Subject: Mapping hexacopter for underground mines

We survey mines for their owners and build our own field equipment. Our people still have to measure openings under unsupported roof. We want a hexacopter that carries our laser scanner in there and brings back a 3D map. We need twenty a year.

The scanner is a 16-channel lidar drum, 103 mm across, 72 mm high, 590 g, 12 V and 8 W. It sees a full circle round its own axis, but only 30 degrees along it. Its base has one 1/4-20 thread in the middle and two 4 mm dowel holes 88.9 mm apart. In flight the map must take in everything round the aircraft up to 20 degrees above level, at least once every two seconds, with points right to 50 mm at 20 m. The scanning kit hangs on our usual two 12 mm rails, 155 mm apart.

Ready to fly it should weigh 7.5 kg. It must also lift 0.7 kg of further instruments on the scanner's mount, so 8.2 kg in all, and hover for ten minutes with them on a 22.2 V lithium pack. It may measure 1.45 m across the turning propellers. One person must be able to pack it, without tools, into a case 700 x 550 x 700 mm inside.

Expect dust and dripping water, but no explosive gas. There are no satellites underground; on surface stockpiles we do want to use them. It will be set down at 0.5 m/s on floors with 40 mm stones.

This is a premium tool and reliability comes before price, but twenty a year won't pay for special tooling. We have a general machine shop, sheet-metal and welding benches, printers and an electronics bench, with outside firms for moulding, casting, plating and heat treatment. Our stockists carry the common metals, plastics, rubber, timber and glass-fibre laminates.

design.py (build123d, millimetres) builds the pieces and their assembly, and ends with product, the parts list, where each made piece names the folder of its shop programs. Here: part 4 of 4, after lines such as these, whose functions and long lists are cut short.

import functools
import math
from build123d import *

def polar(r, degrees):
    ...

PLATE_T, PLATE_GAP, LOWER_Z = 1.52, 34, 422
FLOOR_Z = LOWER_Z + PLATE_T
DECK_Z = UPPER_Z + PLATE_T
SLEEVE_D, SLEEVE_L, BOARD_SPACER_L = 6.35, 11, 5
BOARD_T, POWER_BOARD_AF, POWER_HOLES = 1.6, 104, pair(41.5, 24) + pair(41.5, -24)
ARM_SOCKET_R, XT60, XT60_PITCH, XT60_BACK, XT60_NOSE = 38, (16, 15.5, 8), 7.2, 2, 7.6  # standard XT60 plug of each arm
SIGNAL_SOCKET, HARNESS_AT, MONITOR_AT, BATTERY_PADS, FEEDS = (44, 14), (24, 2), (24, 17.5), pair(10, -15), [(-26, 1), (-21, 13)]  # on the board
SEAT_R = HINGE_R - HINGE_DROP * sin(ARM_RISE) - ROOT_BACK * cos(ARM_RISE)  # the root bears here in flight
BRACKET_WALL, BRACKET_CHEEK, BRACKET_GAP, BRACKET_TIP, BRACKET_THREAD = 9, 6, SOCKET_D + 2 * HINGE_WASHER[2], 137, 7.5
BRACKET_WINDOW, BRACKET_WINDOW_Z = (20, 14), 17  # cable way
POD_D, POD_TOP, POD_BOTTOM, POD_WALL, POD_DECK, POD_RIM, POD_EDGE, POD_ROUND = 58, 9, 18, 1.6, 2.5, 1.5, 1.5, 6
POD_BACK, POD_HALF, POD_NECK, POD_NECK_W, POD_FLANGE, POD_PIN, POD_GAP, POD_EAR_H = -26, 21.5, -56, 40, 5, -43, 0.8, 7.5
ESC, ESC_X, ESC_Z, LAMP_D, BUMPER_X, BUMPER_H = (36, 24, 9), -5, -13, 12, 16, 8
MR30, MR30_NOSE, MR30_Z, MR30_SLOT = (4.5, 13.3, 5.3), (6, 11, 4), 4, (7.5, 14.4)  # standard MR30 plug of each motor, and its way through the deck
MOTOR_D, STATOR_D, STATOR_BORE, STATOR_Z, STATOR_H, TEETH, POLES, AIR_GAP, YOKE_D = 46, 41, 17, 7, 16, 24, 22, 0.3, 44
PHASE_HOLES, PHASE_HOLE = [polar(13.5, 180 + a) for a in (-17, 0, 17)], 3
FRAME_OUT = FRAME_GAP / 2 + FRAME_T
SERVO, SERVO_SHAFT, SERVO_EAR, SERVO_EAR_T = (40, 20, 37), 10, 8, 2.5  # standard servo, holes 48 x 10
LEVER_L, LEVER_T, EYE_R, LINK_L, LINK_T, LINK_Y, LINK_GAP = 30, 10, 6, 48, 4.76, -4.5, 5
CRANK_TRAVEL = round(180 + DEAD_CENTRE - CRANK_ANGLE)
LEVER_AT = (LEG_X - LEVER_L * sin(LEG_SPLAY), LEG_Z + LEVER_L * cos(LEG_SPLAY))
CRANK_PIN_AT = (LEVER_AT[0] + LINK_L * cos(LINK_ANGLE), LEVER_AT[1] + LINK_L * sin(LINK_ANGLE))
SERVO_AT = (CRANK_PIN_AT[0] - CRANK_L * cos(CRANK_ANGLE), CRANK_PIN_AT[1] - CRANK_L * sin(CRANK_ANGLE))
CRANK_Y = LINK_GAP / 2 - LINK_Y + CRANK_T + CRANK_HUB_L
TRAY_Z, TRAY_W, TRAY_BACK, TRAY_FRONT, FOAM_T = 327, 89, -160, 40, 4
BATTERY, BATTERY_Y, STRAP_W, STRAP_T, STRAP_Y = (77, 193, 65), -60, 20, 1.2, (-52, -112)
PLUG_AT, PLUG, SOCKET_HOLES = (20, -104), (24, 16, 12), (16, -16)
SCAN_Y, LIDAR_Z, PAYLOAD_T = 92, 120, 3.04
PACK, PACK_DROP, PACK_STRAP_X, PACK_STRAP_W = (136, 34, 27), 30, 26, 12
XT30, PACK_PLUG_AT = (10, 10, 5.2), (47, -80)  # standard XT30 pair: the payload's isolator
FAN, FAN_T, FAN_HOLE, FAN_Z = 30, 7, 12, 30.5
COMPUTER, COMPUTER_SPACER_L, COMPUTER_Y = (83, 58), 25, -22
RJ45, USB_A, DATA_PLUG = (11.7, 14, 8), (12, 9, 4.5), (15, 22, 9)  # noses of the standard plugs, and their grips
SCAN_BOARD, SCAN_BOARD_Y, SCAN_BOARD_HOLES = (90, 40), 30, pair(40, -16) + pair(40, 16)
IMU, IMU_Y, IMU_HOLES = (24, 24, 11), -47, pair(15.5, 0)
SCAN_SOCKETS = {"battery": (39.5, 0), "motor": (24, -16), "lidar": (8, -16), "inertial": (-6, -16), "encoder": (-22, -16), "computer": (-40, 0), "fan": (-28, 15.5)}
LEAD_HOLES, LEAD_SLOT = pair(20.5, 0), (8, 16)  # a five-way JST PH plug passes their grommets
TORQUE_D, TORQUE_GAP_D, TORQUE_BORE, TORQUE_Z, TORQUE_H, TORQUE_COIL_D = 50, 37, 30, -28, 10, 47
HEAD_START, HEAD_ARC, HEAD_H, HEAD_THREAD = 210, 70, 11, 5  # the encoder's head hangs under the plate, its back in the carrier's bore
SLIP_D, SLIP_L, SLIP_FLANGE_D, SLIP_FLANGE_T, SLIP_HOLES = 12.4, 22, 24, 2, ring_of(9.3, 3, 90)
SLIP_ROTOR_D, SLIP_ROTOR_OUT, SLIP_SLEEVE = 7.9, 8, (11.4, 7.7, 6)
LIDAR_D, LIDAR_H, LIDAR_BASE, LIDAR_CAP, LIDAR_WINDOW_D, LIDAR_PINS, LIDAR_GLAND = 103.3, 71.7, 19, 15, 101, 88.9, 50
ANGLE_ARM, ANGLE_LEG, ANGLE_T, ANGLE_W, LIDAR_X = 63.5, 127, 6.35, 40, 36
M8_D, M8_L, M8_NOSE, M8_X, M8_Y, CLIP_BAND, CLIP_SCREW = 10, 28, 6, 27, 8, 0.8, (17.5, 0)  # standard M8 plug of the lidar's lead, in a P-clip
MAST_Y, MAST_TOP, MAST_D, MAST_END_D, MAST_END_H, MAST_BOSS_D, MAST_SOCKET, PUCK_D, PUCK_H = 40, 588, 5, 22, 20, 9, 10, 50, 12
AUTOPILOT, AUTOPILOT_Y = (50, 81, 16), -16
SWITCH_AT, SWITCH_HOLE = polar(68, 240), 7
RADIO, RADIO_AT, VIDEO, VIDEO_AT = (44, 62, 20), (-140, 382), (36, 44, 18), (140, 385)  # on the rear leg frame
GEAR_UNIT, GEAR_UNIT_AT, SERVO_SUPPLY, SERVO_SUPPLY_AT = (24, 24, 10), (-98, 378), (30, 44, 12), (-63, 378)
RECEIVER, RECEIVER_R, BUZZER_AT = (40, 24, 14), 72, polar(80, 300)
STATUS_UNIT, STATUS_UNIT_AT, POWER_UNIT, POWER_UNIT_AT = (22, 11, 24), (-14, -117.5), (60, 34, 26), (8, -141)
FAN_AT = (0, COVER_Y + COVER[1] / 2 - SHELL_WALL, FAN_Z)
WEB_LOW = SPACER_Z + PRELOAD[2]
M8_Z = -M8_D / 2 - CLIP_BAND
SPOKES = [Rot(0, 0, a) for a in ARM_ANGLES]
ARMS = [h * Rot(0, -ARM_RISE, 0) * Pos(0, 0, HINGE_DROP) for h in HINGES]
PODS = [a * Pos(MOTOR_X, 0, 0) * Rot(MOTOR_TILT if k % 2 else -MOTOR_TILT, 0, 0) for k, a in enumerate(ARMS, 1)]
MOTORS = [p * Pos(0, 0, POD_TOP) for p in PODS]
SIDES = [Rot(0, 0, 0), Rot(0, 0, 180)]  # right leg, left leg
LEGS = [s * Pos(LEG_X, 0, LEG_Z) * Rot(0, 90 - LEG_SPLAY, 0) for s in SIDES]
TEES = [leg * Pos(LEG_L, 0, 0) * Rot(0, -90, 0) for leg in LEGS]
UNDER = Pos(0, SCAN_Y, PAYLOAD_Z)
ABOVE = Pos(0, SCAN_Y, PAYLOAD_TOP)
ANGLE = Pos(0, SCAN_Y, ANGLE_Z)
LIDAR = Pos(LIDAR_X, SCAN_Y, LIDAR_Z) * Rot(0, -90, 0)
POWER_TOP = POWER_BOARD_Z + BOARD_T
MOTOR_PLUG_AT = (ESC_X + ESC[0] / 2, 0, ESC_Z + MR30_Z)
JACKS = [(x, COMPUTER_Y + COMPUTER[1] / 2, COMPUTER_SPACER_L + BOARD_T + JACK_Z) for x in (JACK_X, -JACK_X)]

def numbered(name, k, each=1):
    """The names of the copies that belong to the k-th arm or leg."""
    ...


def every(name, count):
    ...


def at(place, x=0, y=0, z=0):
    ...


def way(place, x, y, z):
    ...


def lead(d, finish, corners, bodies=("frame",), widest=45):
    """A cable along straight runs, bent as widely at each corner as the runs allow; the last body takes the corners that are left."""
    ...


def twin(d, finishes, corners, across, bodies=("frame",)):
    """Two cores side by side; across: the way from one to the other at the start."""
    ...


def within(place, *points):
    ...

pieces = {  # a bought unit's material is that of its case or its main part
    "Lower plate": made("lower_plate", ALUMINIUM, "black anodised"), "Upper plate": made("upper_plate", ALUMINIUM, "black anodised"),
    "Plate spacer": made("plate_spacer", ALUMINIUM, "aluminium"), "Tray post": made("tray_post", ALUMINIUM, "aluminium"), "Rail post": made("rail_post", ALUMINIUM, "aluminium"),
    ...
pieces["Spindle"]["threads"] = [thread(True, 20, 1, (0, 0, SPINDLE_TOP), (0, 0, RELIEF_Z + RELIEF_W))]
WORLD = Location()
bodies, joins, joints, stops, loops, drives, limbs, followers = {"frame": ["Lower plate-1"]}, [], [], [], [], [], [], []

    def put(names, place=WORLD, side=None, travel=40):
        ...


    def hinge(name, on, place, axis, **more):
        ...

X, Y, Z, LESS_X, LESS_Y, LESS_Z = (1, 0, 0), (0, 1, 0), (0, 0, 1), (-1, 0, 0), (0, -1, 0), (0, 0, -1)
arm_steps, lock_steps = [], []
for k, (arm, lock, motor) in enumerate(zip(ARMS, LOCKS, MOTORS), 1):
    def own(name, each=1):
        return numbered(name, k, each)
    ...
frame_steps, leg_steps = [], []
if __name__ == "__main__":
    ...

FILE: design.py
    for k, (side, leg, tee) in enumerate(zip(SIDES, LEGS, TEES), 1):
        knuckle, tube, foot, skid, frame, servo, output, crank, link, bush = (f"{name}-{k}" for name in ("Leg knuckle", "Leg tube", "Tee", "Skid", "Leg frame", "Leg servo", "Servo output", "Crank", "Link", "Crank bush"))
        crank_pin, lever_pin = numbered("Link pin", k, 2)
        caps, pinch, bolts, nuts = (numbered(name, k, 2) for name in ("Skid cap", "Knuckle screw", "Tee screw", "Tee nut"))
        washers = numbered("Tee washer", k, 4)
        bodies[f"leg {k}"] = [knuckle, tube, foot, skid, lever_pin, *caps, *pinch, *washers, *bolts, *nuts]
        bodies[f"crank {k}"] = [crank, output, crank_pin, f"Crank screw-{k}"]
        bodies[f"link {k}"] = [link]
        joins += [[knuckle, tube, "clamp"], [foot, tube, "glue"], [foot, skid, "glue"], [bush, f"Servo block-{k}", "press"]] + [[grommet, frame, "press"] for grommet in numbered("Rail grommet", k, 2)] + [[cap, skid, "press"] for cap in caps]
        hinge(f"crank {k}", "frame", side * Pos(SERVO_AT[0], -CRANK_Y, SERVO_AT[1]), LESS_Y, range=[0, CRANK_TRAVEL], lifted=True)
        stops.append({"joint": f"crank {k}", "at": 0, "between": [crank, f"Crank stop-{k}"]})
        hinge(f"link {k}", f"crank {k}", side * Pos(CRANK_PIN_AT[0], LINK_Y, CRANK_PIN_AT[1]), LESS_Y)
        hinge(f"leg {k}", "frame", leg, LESS_Y)
        loops.append({"between": [f"link {k}", f"leg {k}"], "at": at(side, LEVER_AT[0], LINK_Y, LEVER_AT[1]), "axis": way(side, *LESS_Y)})
        drives.append({"joint": f"crank {k}", "by": [servo, output], "rated": 1.2, "peak": 3.5, "speed": 60})
        frame_steps.append({"group": f"leg frame {k}", "steps": [
            put(frame), put(f"Servo block-{k}", side, LESS_Y, 15), put(bush, side, Y, 15), put(numbered("Rail grommet", k, 2), side, LESS_Y, 10), put(numbered("Servo sleeve", k, 4), side, LESS_Y, 15),
            put(f"Crank stop-{k}", side, Y, 10), put([f"Stop screw-{k}", *numbered("Servo block screw", k, 3)], side, Y, 25), put([servo, output], side, LESS_Y, 20),
            put(numbered("Servo washer", k, 4), side, LESS_Y, 40), put(numbered("Servo screw", k, 4), side, LESS_Y, 45), put(crank, side, Y, 25), put(f"Crank screw-{k}", side, Y, 30)]})
        leg_steps += [
            {"group": f"leg {k}", "steps": [put(knuckle), put(f"Leg axle-{k}", side, Y), put(link, side, LESS_Y, 20), put(lever_pin, side, LESS_Y, 20), put(tube, leg, X), put(pinch, side, LESS_Y, 25), put(foot, leg, X), put(skid, side, Y, 260),
                                            put(washers[:2], tee, LESS_X, 10), put(washers[2:], tee, X, 10), put(bolts, tee, LESS_X, 45), put(nuts, tee, X, 15), put(caps[0], side, Y, 25), put(caps[1], side, LESS_Y, 25)]},
            put(f"@leg {k}", leg, X, 170), *[put(f"Axle {name}-{n}", side, end, 20) for n, end in ((2 * k - 1, LESS_Y), (6 - 2 * k, Y)) for name in ("washer", "screw")], put(crank_pin, side, Y, 45)]

    LIDAR_PARTS = ["Lidar base-1", "Lidar window-1", "Lidar cap-1"]
    LIDAR_DOWELS = ["Lidar pin-1", "Lidar diamond pin-1"]  # the press's punch holds the diamond pin's lands square to the line of the pair
    bodies["turntable"] = ["Spindle-1", "Bearing spacer-1", "Rotor hub-1", "Hub set screw-1", "Turntable rotor-1", "Encoder ring-1", "Spindle nut-1", "Slip ring rotor-1", "Lidar bracket-1", "Spindle grommet-1", "Spindle pin-1", "Lidar screw-1",
                           "Slip ring sleeve-1", "Plug clip-1", "Clip screw-1", "Lidar socket-1", "Lidar plug-1",
                           *every("Spindle bearing inner", 2), *every("Bracket screw", 4), *LIDAR_DOWELS, *LIDAR_PARTS]
    bodies["lidar head"] = ["Lidar head-1"]
    hinge("turntable", "frame", UNDER * Pos(0, 0, WEB_LOW), Z)
    hinge("lidar head", "turntable", LIDAR * Pos(0, 0, LIDAR_BASE), Z)
    drives += [{"joint": "turntable", "by": ["Turntable stator-1", "Turntable rotor-1"], "rated": 0.2, "peak": 0.35, "speed": 180},
               {"joint": "lidar head", "by": ["Lidar base-1", "Lidar head-1"], "rated": 0.01, "peak": 0.03, "speed": 7200}]
    TAPED = [("Autopilot pad-1", "Upper plate-1"), ("Autopilot-1", "Autopilot pad-1"), ("Autopilot hood-1", "Autopilot-1"), ("Receiver-1", "Upper plate-1"), ("Buzzer-1", "Upper plate-1"), ("Compass-1", "Mast end-2"), ("Status lamp-1", "Lower plate-1"), ("Power module-1", "Battery tray-1"),
             *[(pad, "Battery tray-1") for pad in every("Battery pad", 2)], *[(f"{name}-1", "Leg frame-1") for name in ("Data radio", "Map radio", "Gear controller", "Servo supply")]]
    BONDED = [("Mast rod-1", "Mast end-1"), ("Mast rod-1", "Mast end-2"), ("Turntable stator-1", "Bearing carrier-1"), ("Turntable rotor-1", "Rotor hub-1"), ("Encoder ring-1", "Rotor hub-1"), ("Payload socket-1", "Payload plate-1")]
    joins += [[a, b, "glue"] for a, b in TAPED + BONDED]  # the taped ones sit on double-sided foam tape, and peel off
    joins += [[ring, "Bearing carrier-1", "press"] for ring in ["Spindle bearing outer-2"] + every("Carrier pin", 2)] + [[ring, "Spindle-1", "press"] for ring in every("Spindle bearing inner", 2) + ["Spindle pin-1"]]  # the inner rings are a push fit, clamped by the nut
    joins += [[pin, "Lidar bracket-1", "press"] for pin in LIDAR_DOWELS] + [[f"{name} plug-1", f"{name} socket-1", "press"] for name in ("Battery", "Payload", "Lidar")]  # all plugs hold by their sprung contacts or latches, and pull out by hand
    joins += [[f"{name} plug-1", "Computer-1", "press"] for name in ("Network", "USB")] + [["Plug clip-1", "Lidar socket-1", "clamp"]]
    joins += [["Slip ring sleeve-1", other, "press"] for other in ("Slip ring rotor-1", "Spindle-1")]  # the soft sleeve turns the rotor, lets it float, and draws out with it
    joins += [[damper, "Payload plate-1", "press"] for damper in every("Damper", 8)] + [[edging, f"{'Lower' if k < 3 else 'Upper'} plate-1", "press"] for k, edging in enumerate(every("Window edging", 6))]
    joins += [[grommet, bracket, "press"] for grommet, bracket in zip(every("Bracket grommet", 6), every("Arm bracket", 6))] + [[grommet, "Payload plate-1", "press"] for grommet in every("Lead grommet", 2)] + [["Spindle grommet-1", "Lidar bracket-1", "press"]]
    joins += [join for socket, plug in zip(every("Arm socket", 6), every("Arm plug", 6)) for join in ([socket, "Distribution board-1", "solder"], [plug, socket, "press"])]
    joins += [[fuse, "Distribution board-1", "solder"] for fuse in every("Arm fuse", 6)] + [["Lidar supply-1", "Scanner board-1", "solder"]]
    joins += [[f"Rail clamp-{k}", f"Rail-{2 - k % 2}", "clamp"] for k in range(1, 7)]
    joins += [[strap, held, "tie"] for strap in every("Battery strap", 2) for held in ("Flight battery-1", "Battery tray-1")]  # straps close by hook and loop
    joins += [[strap, held, "tie"] for strap in every("Payload strap", 2) for held in ("Payload battery-1", "Scanner cowl-1")]

    def down(names, travel=30):
        return put(names, WORLD, Z, travel)

    def up(names, travel=30):
        return put(names, WORLD, LESS_Z, travel)

    hangers, trays, rings = every("Hanger screw", 10), every("Tray screw", 6), list(zip(every("Spindle bearing outer", 2), every("Spindle bearing inner", 2)))
    # Screws that clamp metal or laminate, and the spindle nut, get thread locker; those through a print don't.
    # The pinch screws on the thin arm and leg tubes are tightened to 0.8 N m (M3) and 0.4 N m (M2.5).
    # Last of each lock: its latch screw is eased through the shut hasp's roof, the cam turned with a 7 mm spanner until the root is on its seat, and held while the screw is tightened.
    order = [
        put("Lower plate-1"), down(every("Arm bracket", 6) + every("Plate spacer", 6)), up(every("Lower plate screw", 18)), *[put(f"Bracket grommet-{k}", spoke, LESS_X, 12) for k, spoke in enumerate(SPOKES, 1)],
        *[put(f"Fold buffer-{k}", spoke, X, 10) for k, spoke in enumerate(SPOKES, 1)], down(every("Window edging", 3), 10), down(every("Latch cam", 6)), down(every("Latch screw", 6)),
        up(every("Distribution screw", 4)), down(every("Stud spacer", 4), 15), *frame_steps,
        {"group": "landing gear", "steps": [put("@leg frame 1"), put(every("Frame block", 4), WORLD, Y), put(numbered("Frame screw", 1, 4), WORLD, LESS_Y, 20), put("@leg frame 2", WORLD, Y), put(numbered("Frame screw", 2, 4), WORLD, Y, 20),
                                            put("Battery tray-1", WORLD, LESS_Y, 100), down(trays[:4], 20), down(every("Battery pad", 2), 10), down(every("Tray post", 2)), up(trays[4:]), *leg_steps]},
        up("@landing gear"), down(hangers[:6]), up("Battery socket-1", 20), down(hangers[8:]),
        *[{"group": f"rail post {k}", "steps": [put(f"Rail clamp-{4 + k}"), down(f"Post stud-{k}", 15), down(f"Rail post-{k}", 15)]} for k in (1, 2)],
        up(["@rail post 1", "@rail post 2"]), down(hangers[6:8]),
        up(every("Rail clamp", 2)), put(every("Rail", 2), WORLD, Y, 160), put(numbered("Rail clamp", 2, 2), WORLD, Y), down(every("Rail clamp screw", 4), 20), up(every("Rail clamp screw", 6)[4:], 20),
        {"group": "distribution", "steps": [put("Distribution board-1"), down(every("Arm fuse", 6), 10), down(every("Arm socket", 6), 10)]}, down("@distribution", 40),
        down(every("Distribution nut", 4), 10), down("Status lamp-1"), *[put(f"Arm plug-{k}", spoke, X, 12) for k, spoke in enumerate(SPOKES, 1)],
        *arm_steps,
        {"group": "upper deck", "steps": [put("Upper plate-1"), down(numbered("Window edging", 2, 3), 10), down("Mast end-1"), up("Mast screw-1"), down("Mast rod-1"), down("Mast end-2"), down("Compass-1"), down("Autopilot pad-1", 10), down("Autopilot-1"), down("Autopilot hood-1", 15), down(["Receiver-1", "Buzzer-1", "Arming switch-1"]), up("Switch nut-1", 15)]},
        down("@upper deck", 40), down(every("Upper plate screw", 30)), *lock_steps,
        put(["Data radio-1", "Map radio-1", "Gear controller-1", "Servo supply-1"], WORLD, LESS_Y, 20), up("Power module-1"),
        {"group": "spindle", "steps": [put("Spindle-1"), up("Spindle pin-1", 15)]},
        {"group": "rotor hub", "steps": [put("Rotor hub-1"), down("Turntable rotor-1"), down("Encoder ring-1", 15)]},
        {"group": "turntable", "steps": [put("Bearing carrier-1"), up("Preload wave washer-1", 15), up(list(rings[0]), 15), up("@spindle", 60), down("Bearing spacer-1", 50), down(list(rings[1]), 45), down("Turntable stator-1", 35), down("@rotor hub", 35),
                                         put("Hub set screw-1", WORLD, LESS_Y, 25), down("Spindle nut-1", 15), down(every("Carrier pin", 2), 10)]},
        {"group": "slip ring", "steps": [put(["Slip ring-1", "Slip ring rotor-1"]), up("Slip ring sleeve-1", 10)]},
        {"group": "cover", "steps": [put("Payload cover-1"), put("Fan-1", WORLD, LESS_Y, 20), put(every("Fan screw", 4), WORLD, Y, 15)]},
        {"group": "payload", "steps": [
            put("Payload plate-1"), down(every("Lead grommet", 2), 10), down(every("Damper", 4), 10), up(numbered("Damper", 2, 4), 10), up("Encoder head-1", 15), down(every("Encoder screw", 2)),
            up("@turntable", 15), down(every("Carrier screw", 4)), down("@slip ring", 35), down(every("Slip ring screw", 3)), down(["Inertial unit-1", "Payload socket-1"]), down(every("Inertial unit screw", 2)),
            down(every("Board spacer", 4)), {"group": "scanner board", "steps": [put("Scanner board-1"), down("Lidar supply-1", 10)]}, down("@scanner board"), down(every("Scanner board screw", 4)), down(every("Computer spacer", 4)), down("Computer-1"), down(every("Computer screw", 4), 50), put(["Network plug-1", "USB plug-1"], WORLD, Y, 16),
            down("@cover", 55), down(numbered("Cover screw", 1, 4), 60), up("Scanner cowl-1", 70), up(numbered("Cover screw", 2, 4), 60),
            {"group": "bracket", "steps": [put("Lidar bracket-1"), put(LIDAR_DOWELS, WORLD, LESS_X, 15), up("Spindle grommet-1", 10)]}, up("@bracket", 15), up(every("Bracket screw", 4), 20),
            {"group": "lidar socket", "steps": [put("Plug clip-1"), put("Lidar socket-1", WORLD, Y, 30)]}, put("@lidar socket", WORLD, Y, 50), up("Clip screw-1", 15),
            put([*LIDAR_PARTS, "Lidar head-1"], WORLD, LESS_X, 80), put("Lidar screw-1", WORLD, X, 20), put("Lidar plug-1", WORLD, Y, 10)]},
        up("@payload", 80), up(every("Damper pin", 4)), up(every("Damper screw", 4), 35),
        put("Payload battery-1", WORLD, LESS_Y, 40), {"put": every("Payload strap", 2), "in_place": "tied"}, put("Payload plug-1", WORLD, X, 12),
        put("Flight battery-1", WORLD, LESS_Y, 200), {"put": every("Battery strap", 2), "in_place": "tied"}, put("Battery plug-1", WORLD, LESS_Y, 20),
    ]

    # ------------------------------------------------------------ cables
    # Rails: 22.2 V, 165 A peak: flight battery > keyed plug (the isolator) > socket > shunt of the distribution board > six fuses of 40 A > six XT60 plugs, 27 A each.
    #        5 V 3 A and 12 V 2 A: power module, from the board's fuse F1. 7.4 V 8 A: servo supply, from fuse F2.
    #        11.1 V 4 A: payload battery > XT30 plug (its isolator) > fuse of the scanner board, which makes 12 V 1.25 A, 5 V 3 A and 3.3 V.
    # Battery monitor: the board's shunt amplifier U1 and divider send the pack's current and voltage by a three-core lead from J5
    #        to the autopilot, which counts the charge, warns by radio, lamp and buzzer, and returns or lands on a low pack.
    # Rotor motors: each on the 40 A controller in its pod, by three phase leads and an MR30 plug, with slack to lower the cover 30 mm;
    #        the controller feeds the pod's lamp, and takes its throttle by a signal lead, the distribution board and one harness from the autopilot.
    # Leg servos: gear controller, a three-core lead each; it is fed by the servo supply and commanded by the autopilot.
    # Turntable motor, encoder, inertial unit, fan, computer: each by its own lead from a socket of the scanner board (driver U4, 2.5 A).
    #        The computer's socket J6 has two: 5 V on pins 1 and 2, and on 3 and 4 the serial lead for angle, inertial data and time.
    # Lidar: 12 V and time pulse from the scanner board, Ethernet to the computer, all through the slip ring and the M8 plug under the bracket.
    # Compass, receiver, data radio, buzzer, status lamp: 5 V and signals from the autopilot. Map radio: 12 V, and USB from the computer.
    # Stop: the arming switch and the receiver's motor cut go to the autopilot, which drops all six throttles.
    # A signal or data cable of several cores is drawn as one, and a servo's lead as its two supply cores
    PLUS, MINUS, SIGNAL, ORANGE, GREY, PALE = "#c0281e rubber", "black rubber", "#6b4a32 rubber", "#f06a28 rubber", "#9a9894 rubber", "#e2d6cc rubber"
    POWER = (PLUS, MINUS)
    cables = []
    PLUG_END, PLUG_Z, LOOP_R, LOOP, WINDOW_Z = ARM_SOCKET_R + XT60_NOSE + XT60[0], POWER_TOP + XT60[2] / 2, (65, 99), 19.5, FLOOR_Z + BRACKET_WINDOW_Z
    ESC_END, PHASE_LOW, PHASE_HIGH, PHASE_BEND, PHASE_END = ESC_X - ESC[0] / 2, ESC_Z + ESC[2] + 2.5, POD_TOP - POD_DECK - 1.5, 7, MOTOR_PLUG_AT[0] + MR30[0]

    def service_loop(y, shift):
        """One turn between the plates: the slack that an arm takes when it folds."""
        return [(LOOP_R[1], y, PLUG_Z), (LOOP_R[1], y + shift / 2, PLUG_Z + LOOP), (LOOP_R[0], y + shift, PLUG_Z + LOOP), (LOOP_R[0], y + shift, PLUG_Z - 1)]

    for k, (spoke, arm, pod, motor) in enumerate(zip(SPOKES, ARMS, PODS, MOTORS), 1):
        for finish, side in ((PLUS, 1), (MINUS, -1)):
            inner = within(spoke, (PLUG_END, side * XT60_PITCH / 2, PLUG_Z), *service_loop(side * XT60_PITCH / 2, side * 5.4), (102, side * 8, PLUG_Z - 1), (SEAT_R - BRACKET_WALL, side * 4, WINDOW_Z + 1))
            cables.append(lead(3, finish, inner + within(pod, (POD_NECK, side * 4, -6), (ESC_END, side * 4, -6.5)), ["frame"] * len(inner) + [f"arm {k}"]))
        inner = within(spoke, (*SIGNAL_SOCKET, POWER_TOP), (*SIGNAL_SOCKET, PLUG_Z + 10), (66, 15, PLUG_Z + 10), (76, 15, PLUG_Z), *service_loop(15, 2), (100, 17, PLUG_Z), (107, 2, WINDOW_Z + 4), (SEAT_R - BRACKET_WALL, 0, WINDOW_Z + 4))
        cables.append(lead(1.6, SIGNAL, inner + within(pod, (POD_NECK, 0, -3), (ESC_END, 0, -6)), ["frame"] * len(inner) + [f"arm {k}"]))
        for x, y in PHASE_HOLES:
            run = [(x, POD_TOP + STATOR_Z - 2), (x, PHASE_LOW), (6, PHASE_LOW), (14, PHASE_HIGH), (PHASE_END + PHASE_BEND, PHASE_HIGH), (PHASE_END + PHASE_BEND, MOTOR_PLUG_AT[2]), (PHASE_END, MOTOR_PLUG_AT[2])]
            cables.append(lead(2.3, MINUS, within(pod, *[(along, y, z) for along, z in run]), [f"arm {k}"], widest=PHASE_BEND))
        cables += twin(1, POWER, within(pod, (0, LAMP_D / 2 + 1.5, -15.4), (0, 17, -15.4), (0, 17, -7), (0, ESC[1] / 2, -7)), way(pod, *X), [f"arm {k}"])

    PILOT_BACK, PILOT_Z, BATTERY_BACK, FRAME_BACK = AUTOPILOT_Y - AUTOPILOT[1] / 2 + 4, DECK_Z + FOAM_T + 8, BATTERY_Y - BATTERY[1] / 2, -FRAME_OUT - 6
    MODULE_X, MODULE_Y, MODULE_Z = POWER_UNIT_AT[0] - POWER_UNIT[0] / 2, POWER_UNIT_AT[1], TRAY_Z - POWER_UNIT[2] / 2
    SERVO_END, SERVO_LEAD, COMPUTER_Z = SERVO_AT[0] - SERVO_SHAFT - SERVO[0] / 2, CRANK_Y + 26, COMPUTER_SPACER_L + BOARD_T

    def to_autopilot(x, y, z):
        """Up through the rear window of the upper plate, into the autopilot's sockets."""
        return [(x, y, z), (x, y, PILOT_Z), (x, PILOT_BACK, PILOT_Z)]

    def from_socket(name, height, *more, pins=0):
        """pins: how far along y its pins lie from the socket's middle."""
        x, y = SCAN_SOCKETS[name][0], SCAN_SOCKETS[name][1] + pins
        return within(ABOVE, (x, y + SCAN_BOARD_Y, BOARD_SPACER_L + BOARD_T), (x, y + SCAN_BOARD_Y, height), *more)

    def from_plug(jack, *more):
        """Out of a plug in the computer, and back toward the middle."""
        x, y, z = jack
        return within(ABOVE, (x, y + DATA_PLUG[1], z), (x, y + DATA_PLUG[1] + 9, z), (x / 3, y + DATA_PLUG[1] + 9, z - 3), *more)

    for finish, side, (pad_x, pad_y) in ((ORANGE, 1, BATTERY_PADS[0]), (GREY, -1, BATTERY_PADS[1])):
        x, z = PLUG_AT[0] + 5 * side, LOWER_Z - 8
        cables.append(lead(6, finish, [(x, BATTERY_BACK, z - 42), (x, BATTERY_BACK - 22, z - 42), (x, BATTERY_BACK - 22, z), (x, PLUG_AT[1] - 32, z)]))
        cables.append(lead(6, finish, [(x - 4, PLUG_AT[1] + 15, z - 1), (4.5 * side + 2, -79, z), (4.5 * side, -62, 450), (pad_x, pad_y - 8, 450), (pad_x, pad_y, POWER_TOP)]))
    cables += [
        # supplies of the airframe
        *twin(3, (ORANGE, MINUS), [(*FEEDS[0], POWER_TOP), (*FEEDS[0], 450), (-63, -42, 450), (-68, -46, 402), (-64, -88, 399), (-47, -124, 396), (-51, MODULE_Y - 8, 394), (-52, MODULE_Y - 8, MODULE_Z), (MODULE_X, MODULE_Y - 8, MODULE_Z)], X),
        *twin(2, POWER, [(*FEEDS[1], POWER_TOP), (*FEEDS[1], 454), (-36, -2, 454), (-62, -31, 452), (SERVO_SUPPLY_AT[0], -31, 415), (SERVO_SUPPLY_AT[0], FRAME_BACK, SERVO_SUPPLY_AT[1] + SERVO_SUPPLY[1] / 2)], X),
        *twin(1.8, POWER, [(MODULE_X, MODULE_Y + 6, MODULE_Z), (-54, MODULE_Y + 6, MODULE_Z), (-56, -104, 385), (-56, -74, 408), *to_autopilot(-9, -78, 410)], Y),
        *twin(1.8, POWER, [(MODULE_X + POWER_UNIT[0], MODULE_Y, MODULE_Z), (70, MODULE_Y, MODULE_Z), (VIDEO_AT[0], -70, 335), (VIDEO_AT[0], FRAME_BACK - 4, 340), (VIDEO_AT[0], FRAME_BACK - 4, VIDEO_AT[1] - VIDEO[1] / 2)], Y),
        *twin(2, POWER, [(SERVO_SUPPLY_AT[0], FRAME_BACK, SERVO_SUPPLY_AT[1] - SERVO_SUPPLY[1] / 2), (SERVO_SUPPLY_AT[0], FRAME_BACK - 2, 338), (GEAR_UNIT_AT[0] + 5, FRAME_BACK - 4, 346), (GEAR_UNIT_AT[0] + 5, FRAME_BACK, GEAR_UNIT_AT[1] - GEAR_UNIT[1] / 2)], Y),
        # landing gear
        *twin(1.6, POWER, [(GEAR_UNIT_AT[0], FRAME_BACK, GEAR_UNIT_AT[1] + GEAR_UNIT[1] / 2), (GEAR_UNIT_AT[0], FRAME_BACK, 407), (-55, -36, 407), (40, 2 - SERVO_LEAD, 405), (50, -SERVO_LEAD, SERVO_AT[1]), (SERVO_END, -SERVO_LEAD, SERVO_AT[1])], Y),
        *twin(1.6, POWER, [(GEAR_UNIT_AT[0] + 6, FRAME_BACK - 4, GEAR_UNIT_AT[1] + 6), (-90, -38, 388), (-42.5, -38, 392), (-42.5, SERVO_LEAD, SERVO_AT[1]), (-SERVO_END, SERVO_LEAD, SERVO_AT[1])], Z),
        lead(1.6, SIGNAL, [(GEAR_UNIT_AT[0] - 6, FRAME_BACK, GEAR_UNIT_AT[1] + GEAR_UNIT[1] / 2), (GEAR_UNIT_AT[0] - 6, FRAME_BACK, 414), (-76, -40, 414), (-72, -42, 448), (-72, -42, PILOT_Z), (-AUTOPILOT[0] / 2, -42, PILOT_Z)]),
        # autopilot
        lead(3, SIGNAL, [(*HARNESS_AT, POWER_TOP), (*HARNESS_AT, 451), (17, -50, 451), *to_autopilot(6, -72, 451)]),
        lead(1.8, GREY, [(*MONITOR_AT, POWER_TOP), (*MONITOR_AT, 455), (28, -8, 455), (14, -62, 455), *to_autopilot(10, -78, 455)]),
        lead(2, MINUS, [(RADIO_AT[0] + 14, FRAME_BACK - 6, RADIO_AT[1] + RADIO[1] / 2), (RADIO_AT[0] + 8, -44, 428), (-126, -52, 472), (-75, -32, 474), (-AUTOPILOT[0] / 2, -32, 473)]),

        lead(2, PALE, [(-16, MAST_Y, MAST_TOP - PUCK_H), (-16, MAST_Y, 545), (-34, MAST_Y, 495), (-62, 14, PILOT_Z), (-AUTOPILOT[0] / 2, 10, PILOT_Z)]),
        lead(1.6, MINUS, [at(SPOKES[0], RECEIVER_R - RECEIVER[0] / 2, -6, DECK_Z + 7), (28, 34, DECK_Z + 7), (18, 33, PILOT_Z), (18, AUTOPILOT_Y + AUTOPILOT[1] / 2, PILOT_Z)]),
        *twin(1.2, POWER, [(BUZZER_AT[0] - 10, BUZZER_AT[1], DECK_Z + 6), (15, BUZZER_AT[1], PILOT_Z), (15, PILOT_BACK, PILOT_Z)], Z),
        *twin(1.2, POWER, [(*SWITCH_AT, DECK_Z - 10), (*SWITCH_AT, DECK_Z - 17), (-20, -77, DECK_Z - 17), *to_autopilot(-4, -72, DECK_Z - 14)], Y),
        lead(1.6, MINUS, [(STATUS_UNIT_AT[0], STATUS_UNIT_AT[1] + STATUS_UNIT[1] / 2, FLOOR_Z + 16), (-12, -98, FLOOR_Z + 16), *to_autopilot(1, -86, FLOOR_Z + 20)]),
        # from the payload's computer to the autopilot and the map radio
        lead(2, GREY, within(ABOVE, (14, COMPUTER_Y - COMPUTER[1] / 2, COMPUTER_Z - 0.8), (16, -59, COMPUTER_Z - 2), (18, -58, 10), (20, -90, 10)) + [(54, -38, 300), (57, -37, 450), (57, -36, PILOT_Z), (AUTOPILOT[0] / 2, -36, PILOT_Z)]),
        lead(2, PALE, from_plug(JACKS[1], (-10, 14, 23), (-6, -20, 19), (24, -36, 11), (24, -92, 13)) + [(60, -34, 296), (VIDEO_AT[0] - 9, FRAME_BACK - 8, 325), (VIDEO_AT[0] - 9, FRAME_BACK - 4, VIDEO_AT[1] - VIDEO[1] / 2)]),
        # payload
        *twin(2.2, (ORANGE, MINUS), from_socket("battery", 26, (31, 14, 22), (30, -4, 7), (27, PACK_PLUG_AT[1], 3.5), (PACK_PLUG_AT[0] - XT30[0], PACK_PLUG_AT[1], XT30[2] / 2)), Y),
        *twin(2.2, (ORANGE, MINUS), within(ABOVE, *[(x, PACK_PLUG_AT[1] - 2 * (z < 0), z) for x, z in ((PACK_PLUG_AT[0] + XT30[0], XT30[2] / 2), (84, XT30[2] / 2), (84, -PAYLOAD_T - PACK_DROP), (PACK[0] / 2, -PAYLOAD_T - PACK_DROP))]), Y),
        lead(2, MINUS, from_socket("motor", 20, (LEAD_HOLES[0][0] + 1, 0, 20), (LEAD_HOLES[0][0] + 1, 0, TORQUE_Z + TORQUE_H + 2 - PAYLOAD_T))),
        lead(2, GREY, from_socket("encoder", 20, (LEAD_HOLES[1][0] - 1, 0, 20), (LEAD_HOLES[1][0] - 1, 0, -PAYLOAD_T - 5), (*polar(22, HEAD_START), -PAYLOAD_T - 5))),
        lead(2, PLUS, from_socket("lidar", 20, (-2, 2, 20), (-2, 2, SLIP_FLANGE_T))),
        lead(2, GREY, from_socket("inertial", 20, (-12, -6, 18), (-8, -22, 6), (-8, IMU_Y + IMU[1] / 2, 6))),
        *twin(1.8, POWER, from_socket("fan", 25, (-FAN / 2, FAN_AT[1] - FAN_T / 2, 25)), X),
        *twin(2, POWER, from_socket("computer", 42, (-38, COMPUTER_Y + 14, 42), (-38, COMPUTER_Y + 14, COMPUTER_Z), pins=2.5), Y),
        lead(2, GREY, from_socket("computer", 37, (-38, COMPUTER_Y + 19, 37), (-38, COMPUTER_Y + 19, COMPUTER_Z), pins=-2.5)),
        lead(2, PALE, from_plug(JACKS[0], (12, 14, 23), (2, -2, 20), (2, -2, SLIP_FLANGE_T))),
        lead(3, ORANGE, within(ABOVE, (0, 0, -SLIP_L - SLIP_ROTOR_OUT)) + within(ANGLE, (0, 0, -16), (0, M8_Y - M8_L - 13, -16), (M8_X, M8_Y - M8_L - 13, M8_Z - ANGLE_T), (M8_X, M8_Y - M8_L, M8_Z - ANGLE_T)), ["turntable"], widest=10),
        lead(3, ORANGE, within(ANGLE, (M8_X, M8_Y + M8_L, M8_Z - ANGLE_T), (M8_X, M8_Y + M8_L + 14, M8_Z - ANGLE_T)) + within(LIDAR, *[(*polar(LIDAR_D / 2 + out, LIDAR_GLAND), LIDAR_X - M8_X) for out in (19, 5)]), ["turntable"]),
    ]

    def spin(turns):
        return {f"rotor {k}": 360 * turns for k in range(1, 7)}

    product = {
        "name": "Underground mine mapping hexacopter",
        "yearly": 20,
        "pieces": pieces, "bodies": bodies, "joins": joins, "joints": joints, "stops": stops, "loops": loops, "limbs": limbs, "followers": followers, "drives": drives, "order": order, "cables": cables,
        "balances": True,
        "tools": [{"on": "Payload plate-1", "at": at(UNDER), "payload_kg": 0.7}],
        "show": [{"move": {f"blade {k}{letter}": 90 for k in range(1, 7) for letter in "ab"}, "seconds": 1},
                 {"move": spin(4) | {"crank 1": CRANK_TRAVEL, "crank 2": CRANK_TRAVEL, "turntable": 360, "lidar head": 1440}, "seconds": 2, "steady": True},
                 {"move": spin(7) | {"turntable": 630, "lidar head": 2520}, "seconds": 1.5, "steady": True},
                 {"move": spin(11) | {"crank 1": 0, "crank 2": 0, "turntable": 990, "lidar head": 3960}, "seconds": 2, "steady": True}],
        "spec": {"grams": 7500, "volts": 22.2,
                 "loads": [{"on": "Motor base-6", "newtons": 28.5, "way": way(MOTORS[5], *Z), "at": at(MOTORS[5])}]},  # full thrust of one rotor
    }
